We make small motion components and sell them through automation dealers to builders of positioning stages. They want a cylindrical voice coil motor, a short-stroke linear motor that drives an upright carriage directly.

1. Volume is 800 a year. It is a mid-priced product: dealers compare prices, but force comes first.
2. Stroke is 15 mm. Force is 35.5 N steady and 100 N peak for two seconds, both ways and anywhere in the stroke. Force per amp may vary by 20% at most from weakest to strongest.
3. It must hold a 3.4 kg load upright at any point on steady current.
4. Unloaded speed at mid-stroke is 1,450 mm/s on 19.2 V.
5. It must fit within 70 mm diameter and 46 mm height when closed, not counting slack cable. Total mass is 800 g at most, with no more than 170 g moving.
6. The stage supplies the guide rail, position scale and outward end stop. Its rail keeps the moving side centred within 0.3 mm.
7. The stage's frame and carriage each take four M4 screws on a 25 mm circle round a 6 mm centre hole.
8. The amplifier runs on 48 V, controls current, and gives 4 A steady and 9 A for two seconds. Its two-pole header has a 4.2 mm pitch and needs 150 mm of free cable.
9. The air is dry and clean, at 25 C. The frame sheds heat at 0.5 K/W and the carriage at 6 K/W. Nothing inside may pass 150 C.
10. If power fails, the load drops the whole stroke. Nothing may break.
11. The cable must last ten million full strokes.
12. The rating must be readable on the installed motor.
13. We are a turning and coil-winding shop. There is no money for moulds or forming tools, and one bench does all the hand assembly.

# The design

**What the load asks for**

The hard case is holding, not moving. The 3.4 kg load and about 140 g of moving coil weigh 3.54 × 9.81 = 34.7 N, against a steady rating of 35.5 N. That force must be there at both ends of the stroke, where a voice coil is weakest. A power cut drops the same mass 15 mm, which is 34.7 × 0.015 = 0.52 J into a stop.

**Which side moves, and where the magnet sits**

A moving magnet would spare the cable from flexing. The magnet I need weighs 200 g, however, and the moving limit is 170 g. So the coil moves.

Magnets could line the pot's wall. With 5 mm magnets round the same coil, the diameter is 52.5 + 10 + 7.5 = 70 mm, which leaves no room for the leads to come over the rim. It also means bonding several arc magnets by hand. One axially poled ring in the middle, under a steel pole plate, needs two simple bonds and keeps the pot at 60 mm.

A short coil in a long gap would give very even force. Even a 10 mm coil needs a 25 mm pole plate for this stroke. Floor, magnet and plate are then 6 + 21 + 25 = 52 mm, over the 46 mm limit. I use a long coil past a short plate: 27.8 mm of winding past 5.5 mm of steel. At either end of the stroke the winding still overhangs the plate by over 3 mm.

**Getting the flux across 5.75 mm**

The magnet is N52SH NdFeB, 41 mm across, 8 mm bore, 21 mm tall. The gap from plate to pot is (52.5 − 41) / 2 = 5.75 mm. A simple magnetic circuit gives 1.43 / (1 + 1.05 × 5.75 × 1270 / (808 × 21)) = 0.98 T in the magnet, or about 1.25 mWb over its 1,270 mm².

The winding has 245 turns in 27.8 mm, or 8,810 per metre, so this flux gives 11 N/A. Allowing for the field's spread and the steel, I expect 12.3 N/A at mid-stroke and 10.8 at either end. Both are estimates to be tested.

At 12.3 N/A the flux is 1.4 mWb. The 3.75 mm pot wall has 663 mm² of section and runs at about 2.1 T, close to saturation. That trades force for mass. With force short at the ends, a thicker wall has to be worked out too, within 70 mm and 800 g.

**A winding that fills its groove**

The wire is 0.6 mm class 180 enamelled copper in six layers. An even number of layers brings both ends back to the top, beside the leads. The length is 36.6 m, so the resistance is 0.0172 × 36.6 / 0.283 = 2.2 ohm, or 2.25 with leads.

At 3.3 A the force is 10.8 × 3.3 = 35.6 N at the ends. At 8.7 A and 1.45 m/s the motor needs 8.7 × 2.25 + 12.3 × 1.45 = 37 V cold and 46.5 V at 3.3 ohm, within the 48 V rail.

**The cup must not act as a brake**

The holder is an upturned aluminium 6061-T6 cup. It is light and carries heat to the carriage. Its 0.8 mm skirt would be a shorted turn. The drag is least if the 1.4 mWb spreads evenly over the winding's 27.8 mm, at 0.376 T. Even then it is (0.376 × 0.134)² / 0.00024, or about 10.6 N per m/s. Unloaded speed would be at most 19.2 × 12.3 / (151 + 10.6 × 2.25) = 1.35 m/s, which misses the target.

Eight slits up the skirt break that turn. I estimate 5 N per m/s at mid-stroke, which gives 1.45 m/s. Four straight saw cuts, each offset from the axis, make all eight.

The holder has 0.5 mm of clearance inside and out, against the rail's 0.3 mm error. There is no bearing in the motor, because a second guide would fight the rail.

**Heat with two ways out**

Steady loss is 3.3² × 2.25 = 25 W cold, and about 36 W at 135 C, when the copper's resistance has risen. Closed, much of it crosses the narrow gaps to the pot. Fully out, more must leave through the carriage. I estimate just under 135 C there.

With only two leads there is no sensor. The amplifier has to read the winding's resistance and cut off at 3.3 ohm, which is 140 C.

**Falling on rubber, not on the magnet**

An FKM washer, 20 × 8 × 2 mm, sits 0.5 mm deep in the pole plate. It lies inside the M4 holes, so no screw end can reach it. The holder's 7 mm end plate lands on it with the skirt still 0.9 mm above the pot's floor. I estimate 0.55 mm of squeeze and 2.4 kN for the full drop.

**Leads that travel with the coil**

The winding's ends come up into an arc recess in the load face. There they are soldered to the leads, sleeved and potted in epoxy. An empty recess of the same shape opposite keeps the cup nearly balanced.

Each lead has 100 strands of 0.08 mm in FEP and leaves through a radial hole. A heat-shrink boot supports it and sets a 6 mm bend, 0.9 mm clear of the pot's rim. The slack loops have 16 mm radii, over ten lead diameters, and more than 170 mm is free. A bought 9 A keyed plug fits the header.

**Making 800 a year without tooling**

Pot and pole plate are turned from S235 bar and nickel plated. Moulds or forming dies are ruled out, and turning wall, bore and magnet seat in one chucking keeps them concentric. The holder's groove is turned while the blank is solid, so it does not bend under the tool, and the bore follows. It is then milled, drilled, slit and anodised. Magnet, washer, tape, sleeves, resin and plug are bought. The rating label is die cut.

**Assembly and service**

The magnet goes in unmagnetised, so it can be handled safely at the bench. It is bonded into the pot's seat, and the pole plate is bonded on top by its spigot. A plastic sleeve in the gap centres both while they cure. One pulse then magnetises the finished stack, and the washer is glued in.

The holder is lined with polyimide tape and wound in wet epoxy. Then the leads are soldered and potted. The coil lifts straight out for cleaning, but a burnt winding means a new coil half.

Screws go 5 ±0.3 mm into the base, short of the magnet, and 6 to 6.5 mm into the load face.

**Check against the brief**

- Volume: not shown. There are no moulds or forming tools, but 800 a year is about 16 a week over one bench, so hand and curing times have to be worked out. Cost: not costed; parts, labour and magnetising have to be priced.
- Stroke: met, 15 mm.
- Steady 35.5 N: missed by a little at the ends. 3.3 A gives 35.6 N there with a cold magnet, but 10 K of warming takes about 1.2% and leaves 35.2 N. More current has little room: 3.4 A would make about 9% more heat once the copper's resistance has risen, and take the winding fully out from 135 to about 145 C, past the cut-off. The longer winding that the peak needs would make it up at 3.3 A, with 3.3 × 11.1 = 36.6 N, if its heat allows.
- Peak 100 N: missed at the ends. 8.7 A gives 107 N at mid-stroke but 94 N at either end, and the amplifier's full 9 A would give only 97 N there. Before release the winding must overhang the plate further at both ends, within the 5 mm of height still free, until they give 100 / 9 = 11.1 N/A with a warm magnet. Its added resistance takes the speed below 1,450 mm/s unless the skirt's drag is cut too, and heat, the 3.3 ohm cut-off and the moving mass have to be worked out again. The model doesn't have this change yet: it still shows the 27.8 mm winding.
- Force variation: 12.3 / 10.8 = 1.14, or 14%, by estimate. To be tested, as 5% less force at the ends would reach the 20% limit.
- Holding 3.4 kg: 0.9 N in hand with a cold magnet. About 20 K of magnet warming uses that up, and the frame alone can warm by up to 36 × 0.5 = 18 K. So this needs the longer winding too, and then a test. Lifting the load briskly takes more than the steady current.
- Speed: 1,450 mm/s by estimate, with no margin. To be tested.
- Size: met. It is 41 mm closed against 46, the pot is 60 mm across, and the boots reach about 33 mm from the axis against 35.
- Mass: met, about 0.7 kg in all against 0.8, and about 140 g moving against 170.
- Rail error: not shown. 0.5 mm clearance against 0.3 mm leaves 0.2 mm, which the glue play of magnet and plate can use up alone. The centring sleeve's fit and the mounting's tolerance have to be worked out.
- Mounting faces, header and cable length: met, with four M4 on a 25 mm circle round a 6 mm hole on both faces, two poles at 4.2 mm, and over 170 mm free against 150.
- Temperature: under 135 C by estimate, to be tested. A two-second peak from there adds about (247 − 36) × 2 / (93 × 0.39) = 12 K, past the 140 C cut-off, which drops the load. The heat path or the cut-off has to be reworked before release. In 40 C air the steady force fully out falls to about 33 N, and without a metal carriage the winding would overheat.
- Power failure: to be tested, with 0.9 mm available for 0.55 mm of squeeze.
- Cable life: to be tested.
- Rating: there is a 45 × 10 mm label on the pot's side. Its print isn't in the model yet: two black lines, "35.5 N steady" and "100 N peak, 2 s", with figures 3 mm high. It is still to be tested for reading, and can't be used until the winding gives both forces.

The gap is open at the rim, so steel dust will be drawn in. There is no brake, so the load falls whenever the current stops, and no outward stop, which the stage supplies.

design.py (build123d, millimetres) builds the pieces and their assembly, and ends with product, the parts list, where each made piece names the folder of its shop programs. Its other words: bodies: what moves as one, the first standing still; joins: how the copies of a body hold; joints: a tree, each at 0 in the pose drawn; flexible: thin and springy; stops: copies that meet at the end of a range; cables: drawn only; order: each copy with the way it comes from, and how far; show: about six seconds of the product at work; comes_out: pulls right out; hosted: borne by the machine named in part_of; part_of: the larger machine; in_place: wound, tied or threaded where it sits; yearly: how many are made in a year; spec: the ratings, loads, sizes and flows of such a product; drives: what moves each axis; tools: tool points with their payload.

FILE: design.py
"""Cylindrical voice coil motor: 60 mm across, 15 mm stroke, 35.5 N steady, 100 N peak."""

import math

from build123d import *


# Ratings
STROKE = 15
OPEN_LENGTH = 56
FACE_Z = OPEN_LENGTH - STROKE  # load face above the base, closed
CLEARANCE = 0.5  # each side of the coil
RATED_N, PEAK_N, STEADY_AMPS, PEAK_VOLTS = 35.5, 100, 3.3, 19.2  # the steady current is that for the ends of the stroke
FORCE_CONSTANT, OHMS = 12.3, 2.25
EDDY_DRAG = 5  # N per m/s at mid-stroke, with the skirt slit; 13 closed, 3 open
TOP_SPEED = round(1000 * PEAK_VOLTS * FORCE_CONSTANT / (FORCE_CONSTANT**2 + EDDY_DRAG * OHMS), -1)  # mm/s, unloaded

# Both mounting faces: 4 x M4 (ISO 261) on a 25 mm circle, round a 6 mm hole
# The stage's screws go in with threadlocker: 5 +-0.3 mm into the base, short of the magnet, and 6 to 6.5 mm into the load face
CENTRE_D, CENTRE_CHAMFER = 6, 0.5
BOLT_CIRCLE, BOLTS = 25, 4
THREAD_D, THREAD_PITCH, TAP_DRILL, THREAD_SINK = 4, 0.7, 3.3, 4.4
EDGE = 0.3  # usual edge break and lead-in
CORNER_R = 0.4  # turned inside corners

# Pot
POT_D, POT_BORE, POT_H, POT_CHAMFER = 60, 52.5, 36.5, 0.5
FLOOR_Z, FLOOR_R = 6.8, 0.8  # floor and its corner
SEAT_Z = 6  # the magnet's seat in the floor; the base's threads run right through to it
GLUE_PLAY = 0.2  # on the diameter of a bonded pilot; 0.1 is left at the limits of magnet, turning and nickel

# Magnet and pole plate
MAGNET_D, MAGNET_BORE, MAGNET_H = 41, 8, 21  # ground to +-0.05 over its plating
POLE_H, SPIGOT_H = 5.5, 1.5
POLE_Z = SEAT_Z + MAGNET_H
SEAT_D = MAGNET_D + GLUE_PLAY
SPIGOT_D = MAGNET_BORE - GLUE_PLAY

# Bumper: the closed stop. The payload, falling the whole stroke, squeezes it 0.55 mm with 2.4 kN; the skirt has 0.9 mm to the floor
BUMPER_D, BUMPER_BORE, BUMPER_T = 20, 8, 2
BUMPER_SEAT_D, BUMPER_SUNK = 20.5, 0.5  # its seat in the pole plate
BUMPER_Z = POLE_Z + POLE_H - BUMPER_SUNK

# Coil holder; depths run down from the load face
HOLDER_D = POT_BORE - 2 * CLEARANCE
HOLDER_BORE = MAGNET_D + 2 * CLEARANCE
END_PLATE = FACE_Z - BUMPER_Z - BUMPER_T  # rests on the bumper when closed
TOP_FLANGE, FACE_CHAMFER = 4.5, 0.4
GROOVE_L, SKIRT_WALL, FOOT_FLANGE = 28, 0.8, 0.8
GROOVE_D = HOLDER_BORE + 2 * SKIRT_WALL
HOLDER_L = TOP_FLANGE + GROOVE_L + FOOT_FLANGE
SLITS, SLIT_W, SLIT_ROOT = 8, 0.8, END_PLATE + 0.5  # they break the skirt's shorted turn
SLIT_OFFSET = (HOLDER_BORE + SKIRT_WALL) / 2 * math.sin(math.pi / SLITS)  # each saw cut passes the axis so far off, and makes two slits
RECESS_R, RECESS_W, RECESS_DEPTH, RECESS_SPAN, RECESS_EDGE, RECESS_CORNER_R = 21.5, 5.5, 3, 90, 0.2, 0.2
REAR, FRONT = 90, 270  # middles of the terminal recess and of its empty twin
SIDES = (1, -1)  # red lead and start of the winding; black lead and finish
RIM_HOLE_D, RIM_HOLE_SINK, RIM_HOLE_DEPTH, RIM_HOLE_ANGLE = 1.8, 2.8, 1.9, 40
WIRE_HOLE_D, WIRE_HOLE_R, WIRE_HOLE_ANGLE = 1.8, 22.8, 7  # ways for the winding's ends

# Winding: 245 turns, 36.6 m of class 180 enamelled wire laid in wet epoxy; it overhangs the gap alike at both ends of the stroke
LINER_T = 0.1  # two wraps of tape
WIRE_D, WIRE_OVERALL = 0.6, 0.65  # IEC 60317 grade 1, bare and at its largest over the enamel
LAYERS, LAYER_STEP = 6, 0.63  # each layer beds a little into the one below
TURNS = 41.5  # in the first and the last layer; those between have one fewer, which leaves a lane for the ends
TAIL_BEND = 0.8
WINDING_BORE = GROOVE_D + 2 * LINER_T
LAYER_R = [WINDING_BORE / 2 + LAYER_STEP * (k + 0.5) for k in range(LAYERS)]
CROSSOVER_Z = -TOP_FLANGE - LINER_T - WIRE_OVERALL / 2  # both ends pass over the inner layers at this level
LAST_TURN_Z = -TOP_FLANGE - GROOVE_L + LINER_T + WIRE_OVERALL / 2
RUN_IN_R, RUN_IN_ANGLE = 3, 60  # where the finish leaves the outer layer

# Splices in the rear recess; distances run along a splice from its wire hole
SPLICE_ANGLE = 35
SLEEVE_FROM, SLEEVE_L, SLEEVE_D = 1.5, 6, 2
SOLDER_FROM, SOLDER_L = 2.5, 3
LEAD_D, LEAD_BEND = 1.5, 4.7

# Boots: each is cast in from its splice to its rim hole, fills the hole, and sets its lead's bend over the pot's rim, 0.9 mm clear of it
BOOT_D = RIM_HOLE_D
BOOT_STRAIGHT, BOOT_BEND, BOOT_ANGLE, BOOT_ROLL = 0.5, 6, 80, 50  # outside the holder, rolled toward the rear and wider than a bare lead hangs

# Slack loops behind the motor: the straight from the boot, the corners, the straight into the plug
LOOP_R = 16  # over ten lead diameters at every corner
RED_LOOP = 14, [(8, 38, 12), (7, 71, -13), (-10, 71, 27), (-24, 34, 31), (-2, 37, 14)], 22
BLACK_LOOP = 14, [(26, 60, 11), (2, 96, 4), (-11, 64, 19), (-30, 41, 38), (-8, 32, 0)], 18
LOOP_DROP, LOOP_STEP = 35, 5

# Label
LABEL_L, LABEL_H, LABEL_T, LABEL_Z, LABEL_ANGLE = 45, 10, 0.1, 14, 266
LABEL_ARC = math.degrees(LABEL_L / (POT_D / 2 + LABEL_T / 2))

# Plug: Molex Mini-Fit Jr, 2 poles at 4.2 mm pitch; its crimps take leads of 1.3 to 3.1 mm
PLUG_W, PLUG_L, PLUG_H, PLUG_PITCH = 9.6, 19.6, 5.4, 4.2
TOWER_W, TOWER_L, TOWER_KEY, CAVITY_W, PIN_WAY = 3.6, 9.6, 0.9, 3.2, 2.4
LATCH_W, LATCH_T, LATCH_GAP, LATCH_BARB = 3.4, 1, 1.8, 0.8
PLUG_AT = Vector(13, 60, 0)
PLUG_ENTRY = 3  # depth at which a lead meets its crimp

UP = Vector(0, 0, 1)
ON_BASE = (Align.CENTER, Align.CENTER, Align.MIN)


def polar(r, angle, z=0):
    return Vector(r * math.cos(math.radians(angle)), r * math.sin(math.radians(angle)), z)


def circles(part, d, z):
    """The round edges of diameter d at height z."""
    return [e for e in part.edges().filter_by(GeomType.CIRCLE) if abs(2 * e.radius - d) < 1e-4 and abs(e.arc_center.Z - z) < 1e-4]


def recess_outline(middle, grow=0):
    with BuildSketch(mode=Mode.PRIVATE) as outline:
        SlotArc(Edge.make_circle(RECESS_R, start_angle=middle - RECESS_SPAN / 2, end_angle=middle + RECESS_SPAN / 2), RECESS_W + 2 * grow)
    return outline.sketch


def rim_hole(middle, side):
    """The mouth of a radial hole; its z points outward."""
    angle = middle + side * RIM_HOLE_ANGLE
    return Plane(polar(HOLDER_D / 2, angle, -RIM_HOLE_DEPTH), z_dir=polar(1, angle))


def wire_hole(side, z=0):
    return polar(WIRE_HOLE_R, REAR + side * WIRE_HOLE_ANGLE, z)


def splice(side, along=0):
    """A place on a splice; its z points from the winding's end toward the lead."""
    way = polar(1, REAR + side * (90 + SPLICE_ANGLE))
    return Plane(wire_hole(side, -RIM_HOLE_DEPTH) + way * along, z_dir=way)


def crossover(side):
    """Where the straight run from a wire hole ends: tangent to the first layer, or to the curve that leaves the last."""
    hole = wire_hole(side, CROSSOVER_Z)
    hole_angle = REAR + side * WIRE_HOLE_ANGLE
    if side > 0:
        return polar(LAYER_R[0], hole_angle + math.degrees(math.acos(LAYER_R[0] / WIRE_HOLE_R)), CROSSOVER_Z)
    centre = run_in_centre()
    reach = centre - hole
    slant = math.degrees(math.asin(RUN_IN_R / reach.length))
    return hole + reach.normalized().rotate(Axis.Z, slant) * math.sqrt(reach.length**2 - RUN_IN_R**2)


def run_in_centre():
    return polar(LAYER_R[-1] - RUN_IN_R, RUN_IN_ANGLE, CROSSOVER_Z)


def tail_corners(side):
    """An end of the winding: from its tip in the solder, down through the flange and across to its layer."""
    return [splice(side, SOLDER_FROM + SOLDER_L).origin, splice(side).origin, wire_hole(side, CROSSOVER_Z), crossover(side)]


def tail(side):
    with BuildPart(mode=Mode.PRIVATE) as wire:
        with BuildLine() as path:
            FilletPolyline(*tail_corners(side), radius=TAIL_BEND)
        with BuildSketch(splice(side, SOLDER_FROM + SOLDER_L)):
            Circle(WIRE_D / 2)
        sweep(path=path.line)
    return wire.part


def boot_way(side):
    """A lead's centre line in its boot: from the joint sleeve to the rim hole, then out and down."""
    start, mouth = splice(side, SLEEVE_FROM + SLEEVE_L), rim_hole(REAR, side)
    along = (mouth.origin - start.origin).cross(mouth.z_dir).Z / start.z_dir.cross(mouth.z_dir).Z
    knee = mouth.origin + mouth.z_dir * BOOT_STRAIGHT
    crown = UP.rotate(Axis((0, 0, 0), mouth.z_dir), -side * BOOT_ROLL)
    with BuildLine(mode=Mode.PRIVATE) as way:
        FilletPolyline(start.origin, start.origin + start.z_dir * along, knee, radius=LEAD_BEND)
        add(Edge.make_circle(BOOT_BEND, Plane(knee - crown * BOOT_BEND, x_dir=crown, z_dir=crown.cross(mouth.z_dir)), 0, BOOT_ANGLE))
    return way.wire()


def make_pot():
    """Flux return and fixed mounting face."""
    with BuildPart() as pot:
        Cylinder(POT_D / 2, POT_H, align=ON_BASE)
        with Locations((0, 0, POT_H)):
            Hole(POT_BORE / 2, POT_H - FLOOR_Z)
            Hole(SEAT_D / 2, POT_H - SEAT_Z)
            Hole(CENTRE_D / 2)
        chamfer(circles(pot, POT_D, 0) + circles(pot, POT_D, POT_H), POT_CHAMFER)
        chamfer(circles(pot, POT_BORE, POT_H) + circles(pot, SEAT_D, FLOOR_Z), EDGE)
        chamfer(circles(pot, CENTRE_D, 0), CENTRE_CHAMFER)
        fillet(circles(pot, POT_BORE, FLOOR_Z), FLOOR_R)
        fillet(circles(pot, SEAT_D, SEAT_Z), CORNER_R)
        # M4 holes through the base, countersunk on both sides so that no burr lies under the magnet
        with Locations(Plane.XY.rotated((180, 0, 0)), Plane.XY.offset(SEAT_Z)), PolarLocations(BOLT_CIRCLE / 2, BOLTS):
            CounterSinkHole(THREAD_D / 2, THREAD_SINK / 2, SEAT_Z, 90)
    return pot.part


def make_magnet():
    """Ring poled along its axis, south toward the pole plate, so that plus on the red lead drives the coil outward."""
    with BuildPart() as magnet:
        Cylinder(MAGNET_D / 2, MAGNET_H, align=ON_BASE)
        Hole(MAGNET_BORE / 2)
        chamfer(magnet.edges().filter_by(GeomType.CIRCLE), EDGE)
    return magnet.part


def make_pole_plate():
    """Turns the flux outward across the gap; its spigot locates it on the magnet, and its top seats the bumper."""
    with BuildPart() as pole:
        Cylinder(MAGNET_D / 2, POLE_H, align=ON_BASE)
        with BuildSketch():
            Circle(SPIGOT_D / 2)
        extrude(amount=-SPIGOT_H)
        with Locations((0, 0, POLE_H)):
            CounterBoreHole(CENTRE_D / 2, BUMPER_SEAT_D / 2, BUMPER_SUNK)
        chamfer(circles(pole, MAGNET_D, 0) + circles(pole, SPIGOT_D, -SPIGOT_H) + circles(pole, BUMPER_SEAT_D, POLE_H), EDGE)
        chamfer(circles(pole, MAGNET_D, POLE_H) + circles(pole, CENTRE_D, POLE_H - BUMPER_SUNK), CENTRE_CHAMFER)
        fillet(circles(pole, SPIGOT_D, 0), CORNER_R)
    return pole.part


def make_bumper():
    """Rubber washer that keeps the closing blow off the magnet."""
    with BuildPart() as bumper:
        Cylinder(BUMPER_D / 2, BUMPER_T, align=ON_BASE)
        Hole(BUMPER_BORE / 2)
    return bumper.part


def make_coil_holder():
    """Upturned cup that carries the winding and the load."""
    with BuildPart() as holder:
        with BuildSketch(Plane.XZ):
            Polygon((CENTRE_D / 2, 0), (CENTRE_D / 2, -END_PLATE), (HOLDER_BORE / 2, -END_PLATE), (HOLDER_BORE / 2, -HOLDER_L),
                    (HOLDER_D / 2, -HOLDER_L), (HOLDER_D / 2, 0), align=None)
            with Locations((GROOVE_D / 2, -TOP_FLANGE)):
                Rectangle(HOLDER_D / 2, GROOVE_L, align=(Align.MIN, Align.MAX), mode=Mode.SUBTRACT)
        revolve(axis=Axis.Z)
        chamfer(circles(holder, HOLDER_D, 0), FACE_CHAMFER)
        chamfer(circles(holder, HOLDER_D, -HOLDER_L) + circles(holder, HOLDER_BORE, -HOLDER_L), EDGE)
        chamfer(circles(holder, CENTRE_D, 0), CENTRE_CHAMFER)
        fillet(circles(holder, HOLDER_BORE, -END_PLATE), CORNER_R)
        # Slits up the skirt, under the winding
        with BuildSketch(Plane.XY.offset(-SLIT_ROOT)), PolarLocations(SLIT_OFFSET, SLITS // 2):
            Rectangle(SLIT_W, POT_D)
        extrude(amount=-HOLDER_L, mode=Mode.SUBTRACT)
        # Two arc recesses with blended floors and broken edges
        for middle in (REAR, FRONT):
            extrude(recess_outline(middle), amount=-RECESS_DEPTH, mode=Mode.SUBTRACT)
        fillet(holder.edges().filter_by_position(Axis.Z, -RECESS_DEPTH - EDGE, -RECESS_DEPTH + EDGE), RECESS_CORNER_R)
        load_face = holder.faces().sort_by(Axis.Z)[-1]
        chamfer([e for w in load_face.inner_wires() if len(w.edges()) > 1 for e in w.edges()], RECESS_EDGE)
        # M4 holes for the load, through the end plate
        with PolarLocations(BOLT_CIRCLE / 2, BOLTS):
            CounterSinkHole(THREAD_D / 2, THREAD_SINK / 2, counter_sink_angle=90)
        # Radial lead holes into both recesses
        with Locations(*[rim_hole(middle, side) for middle in (REAR, FRONT) for side in SIDES]):
            CounterSinkHole(RIM_HOLE_D / 2, RIM_HOLE_SINK / 2, HOLDER_D / 2 - RECESS_R, 90)
        # The winding's ends come up into the rear recess
        with Locations(*[wire_hole(side) for side in SIDES]):
            Hole(WIRE_HOLE_D / 2, TOP_FLANGE)
    return holder.part


def make_liner():
    """Polyimide tape round the groove's floor and up both flanges."""
    with BuildPart() as liner:
        height = LAYERS * LAYER_STEP + LINER_T
        with BuildSketch(Plane.XZ), Locations((GROOVE_D / 2, -TOP_FLANGE - GROOVE_L / 2)):
            Rectangle(height, GROOVE_L, align=(Align.MIN, Align.CENTER))
            with Locations((LINER_T, 0)):
                Rectangle(height, GROOVE_L - 2 * LINER_T, align=(Align.MIN, Align.CENTER), mode=Mode.SUBTRACT)
        revolve(axis=Axis.Z)
        with Locations(*[wire_hole(side, -TOP_FLANGE) for side in SIDES]):
            Hole(WIRE_HOLE_D / 2 - LINER_T, 2 * LINER_T)
    return liner.part


def make_winding():
    """One wire, down and up in six layers."""
    with BuildPart() as winding:
        thickness = math.pi * WIRE_D**2 / 4 / WIRE_OVERALL
        bottom, travel = LAST_TURN_Z - WIRE_OVERALL / 2, CROSSOVER_Z - LAST_TURN_Z
        with BuildSketch(Plane.XZ):
            with Locations((WINDING_BORE / 2, bottom)):
                Rectangle((LAYER_STEP + thickness) / 2, travel + WIRE_OVERALL, align=(Align.MIN, Align.MIN))
            with Locations(*[(r, bottom) for r in LAYER_R[1:-1]]):
                Rectangle(thickness, travel, align=(Align.CENTER, Align.MIN))
            # The outer layer, turn by turn
            with Locations((LAYER_R[-1], LAST_TURN_Z + travel / 2)):
                Rectangle(WIRE_D / 3, travel)
                with GridLocations(0, travel / int(TURNS), 1, int(TURNS) + 1):
                    Circle(WIRE_D / 2)
        revolve(axis=Axis.Z)
        # The wire climbs to the next layer at the bottom and at the top in turn
        for k, r in enumerate(LAYER_R[:-1]):
            angle, z = (REAR + 10, CROSSOVER_Z - WIRE_OVERALL) if k % 2 else (FRONT + 10, LAST_TURN_Z)
            with Locations(Location(polar(r + LAYER_STEP / 2, angle, z), angle)):
                Box(LAYER_STEP, WIRE_D, WIRE_D / 2)
        for side in SIDES:
            add(tail(side))
    return winding.part


def make_solder_joint():
    """A lead's strands, wrapped round the winding's end and soldered."""
    with BuildPart() as joint:
        Cylinder(LEAD_D / 2, SOLDER_L, align=ON_BASE)
        Hole(WIRE_D / 2)
    return joint.part


def make_joint_sleeve():
    """Heat-shrink tube, as shrunk."""
    with BuildPart() as sleeve:
        Cylinder(SLEEVE_D / 2, SLEEVE_L, align=ON_BASE)
        Hole(LEAD_D / 2)
    return sleeve.part


def boot(side):
    """Heat-shrink tube, as shrunk and set: strain relief and chafe guard. The countersink round it stays empty, as a flare."""
    with BuildPart() as tube:
        with BuildSketch(splice(side, SLEEVE_FROM + SLEEVE_L)):
            Circle(BOOT_D / 2)
            Circle(LEAD_D / 2, mode=Mode.SUBTRACT)
        sweep(path=boot_way(side))
    return tube.part


def make_red_boot():
    return boot(1)


def make_black_boot():
    return boot(-1)


def make_potting():
    """Resin that fills the rear recess flush and anchors splices and boots."""
    with BuildPart() as potting:
        extrude(recess_outline(REAR), amount=-RECESS_DEPTH)
        fillet(potting.edges().group_by(Axis.Z)[0], RECESS_CORNER_R)
        extrude(recess_outline(REAR, RECESS_EDGE), amount=-RECESS_EDGE, taper=45)
        with BuildSketch(Plane.XY.offset(-RECESS_DEPTH)), Locations(*[wire_hole(side) for side in SIDES]):
            Circle(WIRE_HOLE_D / 2)
        extrude(amount=RECESS_DEPTH - TOP_FLANGE)
        for side in SIDES:
            add(tail(side), mode=Mode.SUBTRACT)
            with Locations(splice(side, SLEEVE_FROM)):
                Cylinder(SLEEVE_D / 2, SLEEVE_L, align=ON_BASE, mode=Mode.SUBTRACT)
            with BuildSketch(splice(side, SLEEVE_FROM + SLEEVE_L)):
                Circle(BOOT_D / 2)
            sweep(path=boot_way(side), mode=Mode.SUBTRACT)
    return potting.part


def make_label():
    """Self-adhesive rating label, as it lies on the pot."""
    with BuildPart() as label:
        with BuildSketch(Plane.XZ), Locations((POT_D / 2, 0)):
            Rectangle(LABEL_T, LABEL_H, align=(Align.MIN, Align.MIN))
        revolve(axis=Axis.Z, revolution_arc=LABEL_ARC)
    return label.part


def make_plug():
    """Two-pole plug, lying on its side; the leads enter at y = 0, and one chamfered tower keys it to its header."""
    with BuildPart() as plug:
        shoulder, root, arm = PLUG_L - TOWER_L, PLUG_W / 2, PLUG_W / 2 + LATCH_GAP
        Box(PLUG_W, shoulder, PLUG_H, align=(Align.CENTER, Align.MIN, Align.MIN))
        with BuildSketch(Plane.XZ.offset(-shoulder)) as towers:
            with Locations((0, PLUG_H / 2)), GridLocations(PLUG_PITCH, 0, 2, 1):
                Rectangle(TOWER_W, TOWER_W)
            chamfer(towers.vertices().group_by(Axis.X)[0], TOWER_KEY)
        extrude(amount=-TOWER_L)
        # Rocker latch with its ramped barb
        with BuildSketch(Plane.XY.offset(PLUG_H / 2)):
            with Locations((root, shoulder)):
                Rectangle(LATCH_GAP, 2 * LATCH_T, align=(Align.MIN, Align.MAX))
            with Locations((arm, shoulder)):
                Rectangle(LATCH_T, 1.5 * shoulder, align=(Align.MIN, Align.CENTER))
            with Locations((arm, 1.75 * shoulder)):
                Polygon((0, 0), (-LATCH_BARB, -2 * LATCH_BARB), (0, -2 * LATCH_BARB), align=None)
        extrude(amount=LATCH_W / 2, both=True)
        # Ways for the two leads and for the header's two pins
        for y, size, depth in ((0, CAVITY_W, -PLUG_ENTRY), (PLUG_L, PIN_WAY, TOWER_L)):
            with BuildSketch(Plane.XZ.offset(-y)), Locations((0, PLUG_H / 2)), GridLocations(PLUG_PITCH, 0, 2, 1):
                Rectangle(size, size)
            extrude(amount=depth, mode=Mode.SUBTRACT)
    return plug.part


BOLT_PLACES = [(round(p.X, 3), round(p.Y, 3)) for p in (polar(BOLT_CIRCLE / 2, 360 * k / BOLTS) for k in range(BOLTS))]
COIL = Location((0, 0, FACE_Z))


def stations(body, way, step, start=0):
    """Points and headings along a way from start on: at both ends of each straight and bend, and a step apart at most."""
    runs, end = [], 0
    for edge in way.order_edges():
        count = math.ceil(edge.length / step)
        runs += [end + edge.length * (k + 1) / count for k in range(count)]
        end += edge.length
    return [(body, way @ (run / end), way % (run / end)) for run in (start, *(r for r in runs if r > start + EDGE))]


def lead(side, loop, finish):
    """From the solder joint through the boot, round the slack loop, to the plug."""
    out, corners, back = loop
    joint, held = splice(side, SOLDER_FROM + SOLDER_L), boot_way(side).moved(COIL)
    entry = PLUG_AT + (-side * PLUG_PITCH / 2, 0, PLUG_H / 2)
    with BuildLine(mode=Mode.PRIVATE) as slack:
        FilletPolyline(held @ 1, held @ 1 + (held % 1) * out, *corners, entry - (0, back, 0), entry + (0, PLUG_ENTRY, 0), radius=LOOP_R)
    through = [("coil", joint.origin + UP * FACE_Z, joint.z_dir), *stations("coil", held, LEAD_D), *stations("field", slack.wire(), LOOP_STEP, LOOP_DROP)]
    return {"d": LEAD_D, "finish": finish, "through": [[body, *([round(c, 3) for c in v] for v in place)] for body, *place in through]}


def threads(z_from, z_to):
    return [{"male": False, "d": THREAD_D, "pitch": THREAD_PITCH, "from": [x, y, z_from], "to": [x, y, z_to]} for x, y in BOLT_PLACES]


if __name__ == "__main__":
    solder_joint, joint_sleeve = make_solder_joint(), make_joint_sleeve()
    assembly = Compound(children=[
        Location((0, 0, 0)) * make_pot(),  # Pot-1
        Location((0, 0, SEAT_Z)) * make_magnet(),  # Magnet-1
        Location((0, 0, POLE_Z)) * make_pole_plate(),  # Pole plate-1
        Location((0, 0, BUMPER_Z)) * make_bumper(),  # Bumper-1
        Location((0, 0, LABEL_Z), (0, 0, LABEL_ANGLE - LABEL_ARC / 2)) * make_label(),  # Label-1
        COIL * make_coil_holder(),  # Coil holder-1
        COIL * make_liner(),  # Liner-1
        COIL * make_winding(),  # Winding-1
        *[COIL * splice(side, SOLDER_FROM).location * solder_joint for side in SIDES],  # Solder joint
        *[COIL * splice(side, SLEEVE_FROM).location * joint_sleeve for side in SIDES],  # Joint sleeve
        COIL * make_red_boot(),  # Red boot-1
        COIL * make_black_boot(),  # Black boot-1
        COIL * make_potting(),  # Potting-1
        Location(PLUG_AT) * make_plug(),  # Plug-1
    ])

product = {
    "name": "Cylindrical voice coil motor, 100 N, 15 mm stroke",
    "yearly": 800,
    "part_of": "positioning stage",
    "pieces": {
        "Pot": {"folder": "pot", "material": "mild steel S235", "finish": "#8c7d70 nickel", "threads": threads(0, SEAT_Z)},
        "Magnet": {"bought": "NdFeB ring magnet N52SH 41 x 8 x 21 +-0.05, axially poled, nickel plated", "material": "NdFeB", "finish": "nickel", "grams": 200},
        "Pole plate": {"folder": "pole_plate", "material": "mild steel S235", "finish": "nickel"},
        "Bumper": {"bought": "rubber washer FKM 20 x 8 x 2, 80 Shore A", "material": "rubber FKM", "finish": "black rubber", "grams": 1},
        "Label": {"folder": "label", "material": "PET", "finish": "white plastic", "flexible": True},
        "Coil holder": {"folder": "coil_holder", "material": "aluminium 6061-T6", "finish": "#746d68 anodised aluminium", "threads": threads(0, -END_PLATE)},
        "Liner": {"bought": "polyimide adhesive tape 0.05 x 35, class 180", "material": "polyimide", "finish": "#b8741a plastic", "grams": 0.7},
        "Winding": {"folder": "winding", "material": "copper", "finish": "#a8281c varnish", "flexible": True},
        "Solder joint": {"bought": "solder Sn96.5Ag3Cu0.5", "material": "tin", "finish": "tin", "grams": 0.04},
        "Joint sleeve": {"bought": "heat-shrink tube PVDF 2.4/1.2, 175 C", "material": "PVDF", "finish": "black plastic", "grams": 0.02},
        "Red boot": {"bought": "thin-wall heat-shrink tube PVDF 2/1, red, 175 C", "material": "PVDF", "finish": "#c0281e plastic", "grams": 0.03, "flexible": True},
        "Black boot": {"bought": "thin-wall heat-shrink tube PVDF 2/1, black, 175 C", "material": "PVDF", "finish": "black plastic", "grams": 0.03, "flexible": True},
        "Potting": {"bought": "black epoxy potting resin, class 180", "material": "epoxy", "finish": "black plastic", "grams": 0.9},
        "Plug": {"bought": "Molex Mini-Fit Jr 5557 keyed plug with crimp contacts, 2 poles, 9 A", "material": "PA6", "finish": "white plastic", "grams": 1.1},
    },
    # The plug latches into a header on the stage's frame; it is counted to the fixed half
    "bodies": {
        "field": ["Pot-1", "Magnet-1", "Pole plate-1", "Bumper-1", "Label-1", "Plug-1"],
        "coil": ["Coil holder-1", "Liner-1", "Winding-1", "Solder joint-1", "Solder joint-2", "Joint sleeve-1", "Joint sleeve-2",
                 "Red boot-1", "Black boot-1", "Potting-1"],
    },
    "joins": [
        ["Magnet-1", "Pot-1", "glue"],
        ["Pole plate-1", "Magnet-1", "glue"],
        ["Bumper-1", "Pole plate-1", "glue"],
        ["Label-1", "Pot-1", "glue"],
        ["Liner-1", "Coil holder-1", "glue"],
        ["Winding-1", "Liner-1", "glue"],
        ["Solder joint-1", "Winding-1", "solder"],
        ["Solder joint-2", "Winding-1", "solder"],
        ["Potting-1", "Coil holder-1", "glue"],
        # Sleeves and boots are shrunk on and then cast in
        ["Joint sleeve-1", "Potting-1", "glue"],
        ["Joint sleeve-2", "Potting-1", "glue"],
        ["Red boot-1", "Potting-1", "glue"],
        ["Black boot-1", "Potting-1", "glue"],
    ],
    # The motor has no bearing: the stage's rail guides the coil. The stage ends its outward travel; without current it falls onto the bumper
    "joints": [{"name": "stroke", "type": "slide", "on": "field", "moves": "coil", "at": [0, 0, FACE_Z], "axis": [0, 0, 1], "range": [0, STROKE],
                "hosted": True, "comes_out": True}],
    "stops": [{"joint": "stroke", "at": 0, "between": ["Coil holder-1", "Bumper-1"]}],
    "drives": [{"joint": "stroke", "by": ["Magnet-1", "Winding-1"], "rated": RATED_N, "peak": PEAK_N,
                "speed": TOP_SPEED, "brake": False}],
    "tools": [{"on": "Coil holder-1", "at": [0, 0, FACE_Z], "payload_kg": 3.4}],
    # Supply: one rail, from the stage's current-controlled H-bridge on 48 V; 8.7 A peak for 2 s, 3.3 A steady.
    # The steady rating needs both faces on metal: the pot on a frame of 0.5 K/W, the holder on a carriage of 6 K/W or less.
    # Fully out in 25 C air, the winding then stays under 135 C. The fused bridge reads its heat from its resistance, and cuts off at 3.3 ohm (140 C).
    # The stage's stop button cuts that rail. The motor has no brake, encoder, sensor or board.
    # Circuit: plug pole 1, red lead, solder joint 1, winding, solder joint 2, black lead, plug pole 2.
    # Leads: high-flex 0.5 mm2, 100 strands of 0.08 in FEP, 200 C, with over 170 mm free. A full stroke strains a strand by under 0.04%.
    # The stage clamps both leads to its frame just before the plug, and, for shaking, ties them to its carriage behind the boots.
    "cables": [lead(1, RED_LOOP, "#c0281e plastic"), lead(-1, BLACK_LOOP, "black plastic")],
    "order": [
        {"put": ["Pot-1"]},
        {"put": ["Magnet-1"], "from": [0, 0, 1], "travel": POT_H},
        {"put": ["Pole plate-1"], "from": [0, 0, 1], "travel": POT_H},
        # While the bonds cure, a plastic sleeve in the gap centres magnet and pole plate, and plugs keep the epoxy out of the base's threads
        # The magnet goes in dead, and is magnetised in the pot once its bonds have cured
        {"put": ["Bumper-1"], "from": [0, 0, 1], "travel": POT_H},
        {"group": "coil", "steps": [
            {"put": ["Coil holder-1"]},
            {"put": ["Liner-1"], "in_place": "wound"},
            {"put": ["Winding-1"], "in_place": "wound"},
            *[{"put": [f"{piece}-{k}"], "path": [list(splice(side).z_dir * (SOLDER_FROM + SOLDER_L - SLEEVE_FROM + EDGE)), [0, 0, 2 * RECESS_DEPTH]]}
              for piece in ("Solder joint", "Joint sleeve") for k, side in enumerate(SIDES, 1)],
            {"put": ["Red boot-1", "Black boot-1"], "in_place": "threaded"},
            {"put": ["Potting-1"], "in_place": "poured"},
        ]},
        {"put": ["@coil"], "from": [0, 0, 1], "travel": POT_H},
        {"put": ["Plug-1"], "from": [0, 1, 0], "travel": PLUG_L},
        {"put": ["Label-1"], "from": [0, -1, 0], "travel": POT_D / 2},
    ],
    "show": [{"move": {"stroke": at}, "seconds": seconds} for at, seconds in (
        (STROKE, 1.2), (0, 0.8), (STROKE / 3, 0.5), (2 * STROKE / 3, 0.5), (STROKE, 0.5),
        *[(STROKE / 2 + swing, 0.25) for swing in (-3, 3) * 4], (0, 0.8))],
    "spec": {
        "size": [POT_D, None, FACE_Z],
        "grams": 720,
        "volts": PEAK_VOLTS,
        "watts": round(STEADY_AMPS**2 * OHMS),
        "mates": [["Coil holder-1", f"PCD {BOLT_CIRCLE}"], ["Coil holder-1", "M4"], ["Pot-1", f"PCD {BOLT_CIRCLE}"], ["Pot-1", "M4"]],
        "loads": [{"on": "Coil holder-1", "newtons": PEAK_N, "way": [0, 0, -1], "at": [0, 0, FACE_Z]}],
    },
}
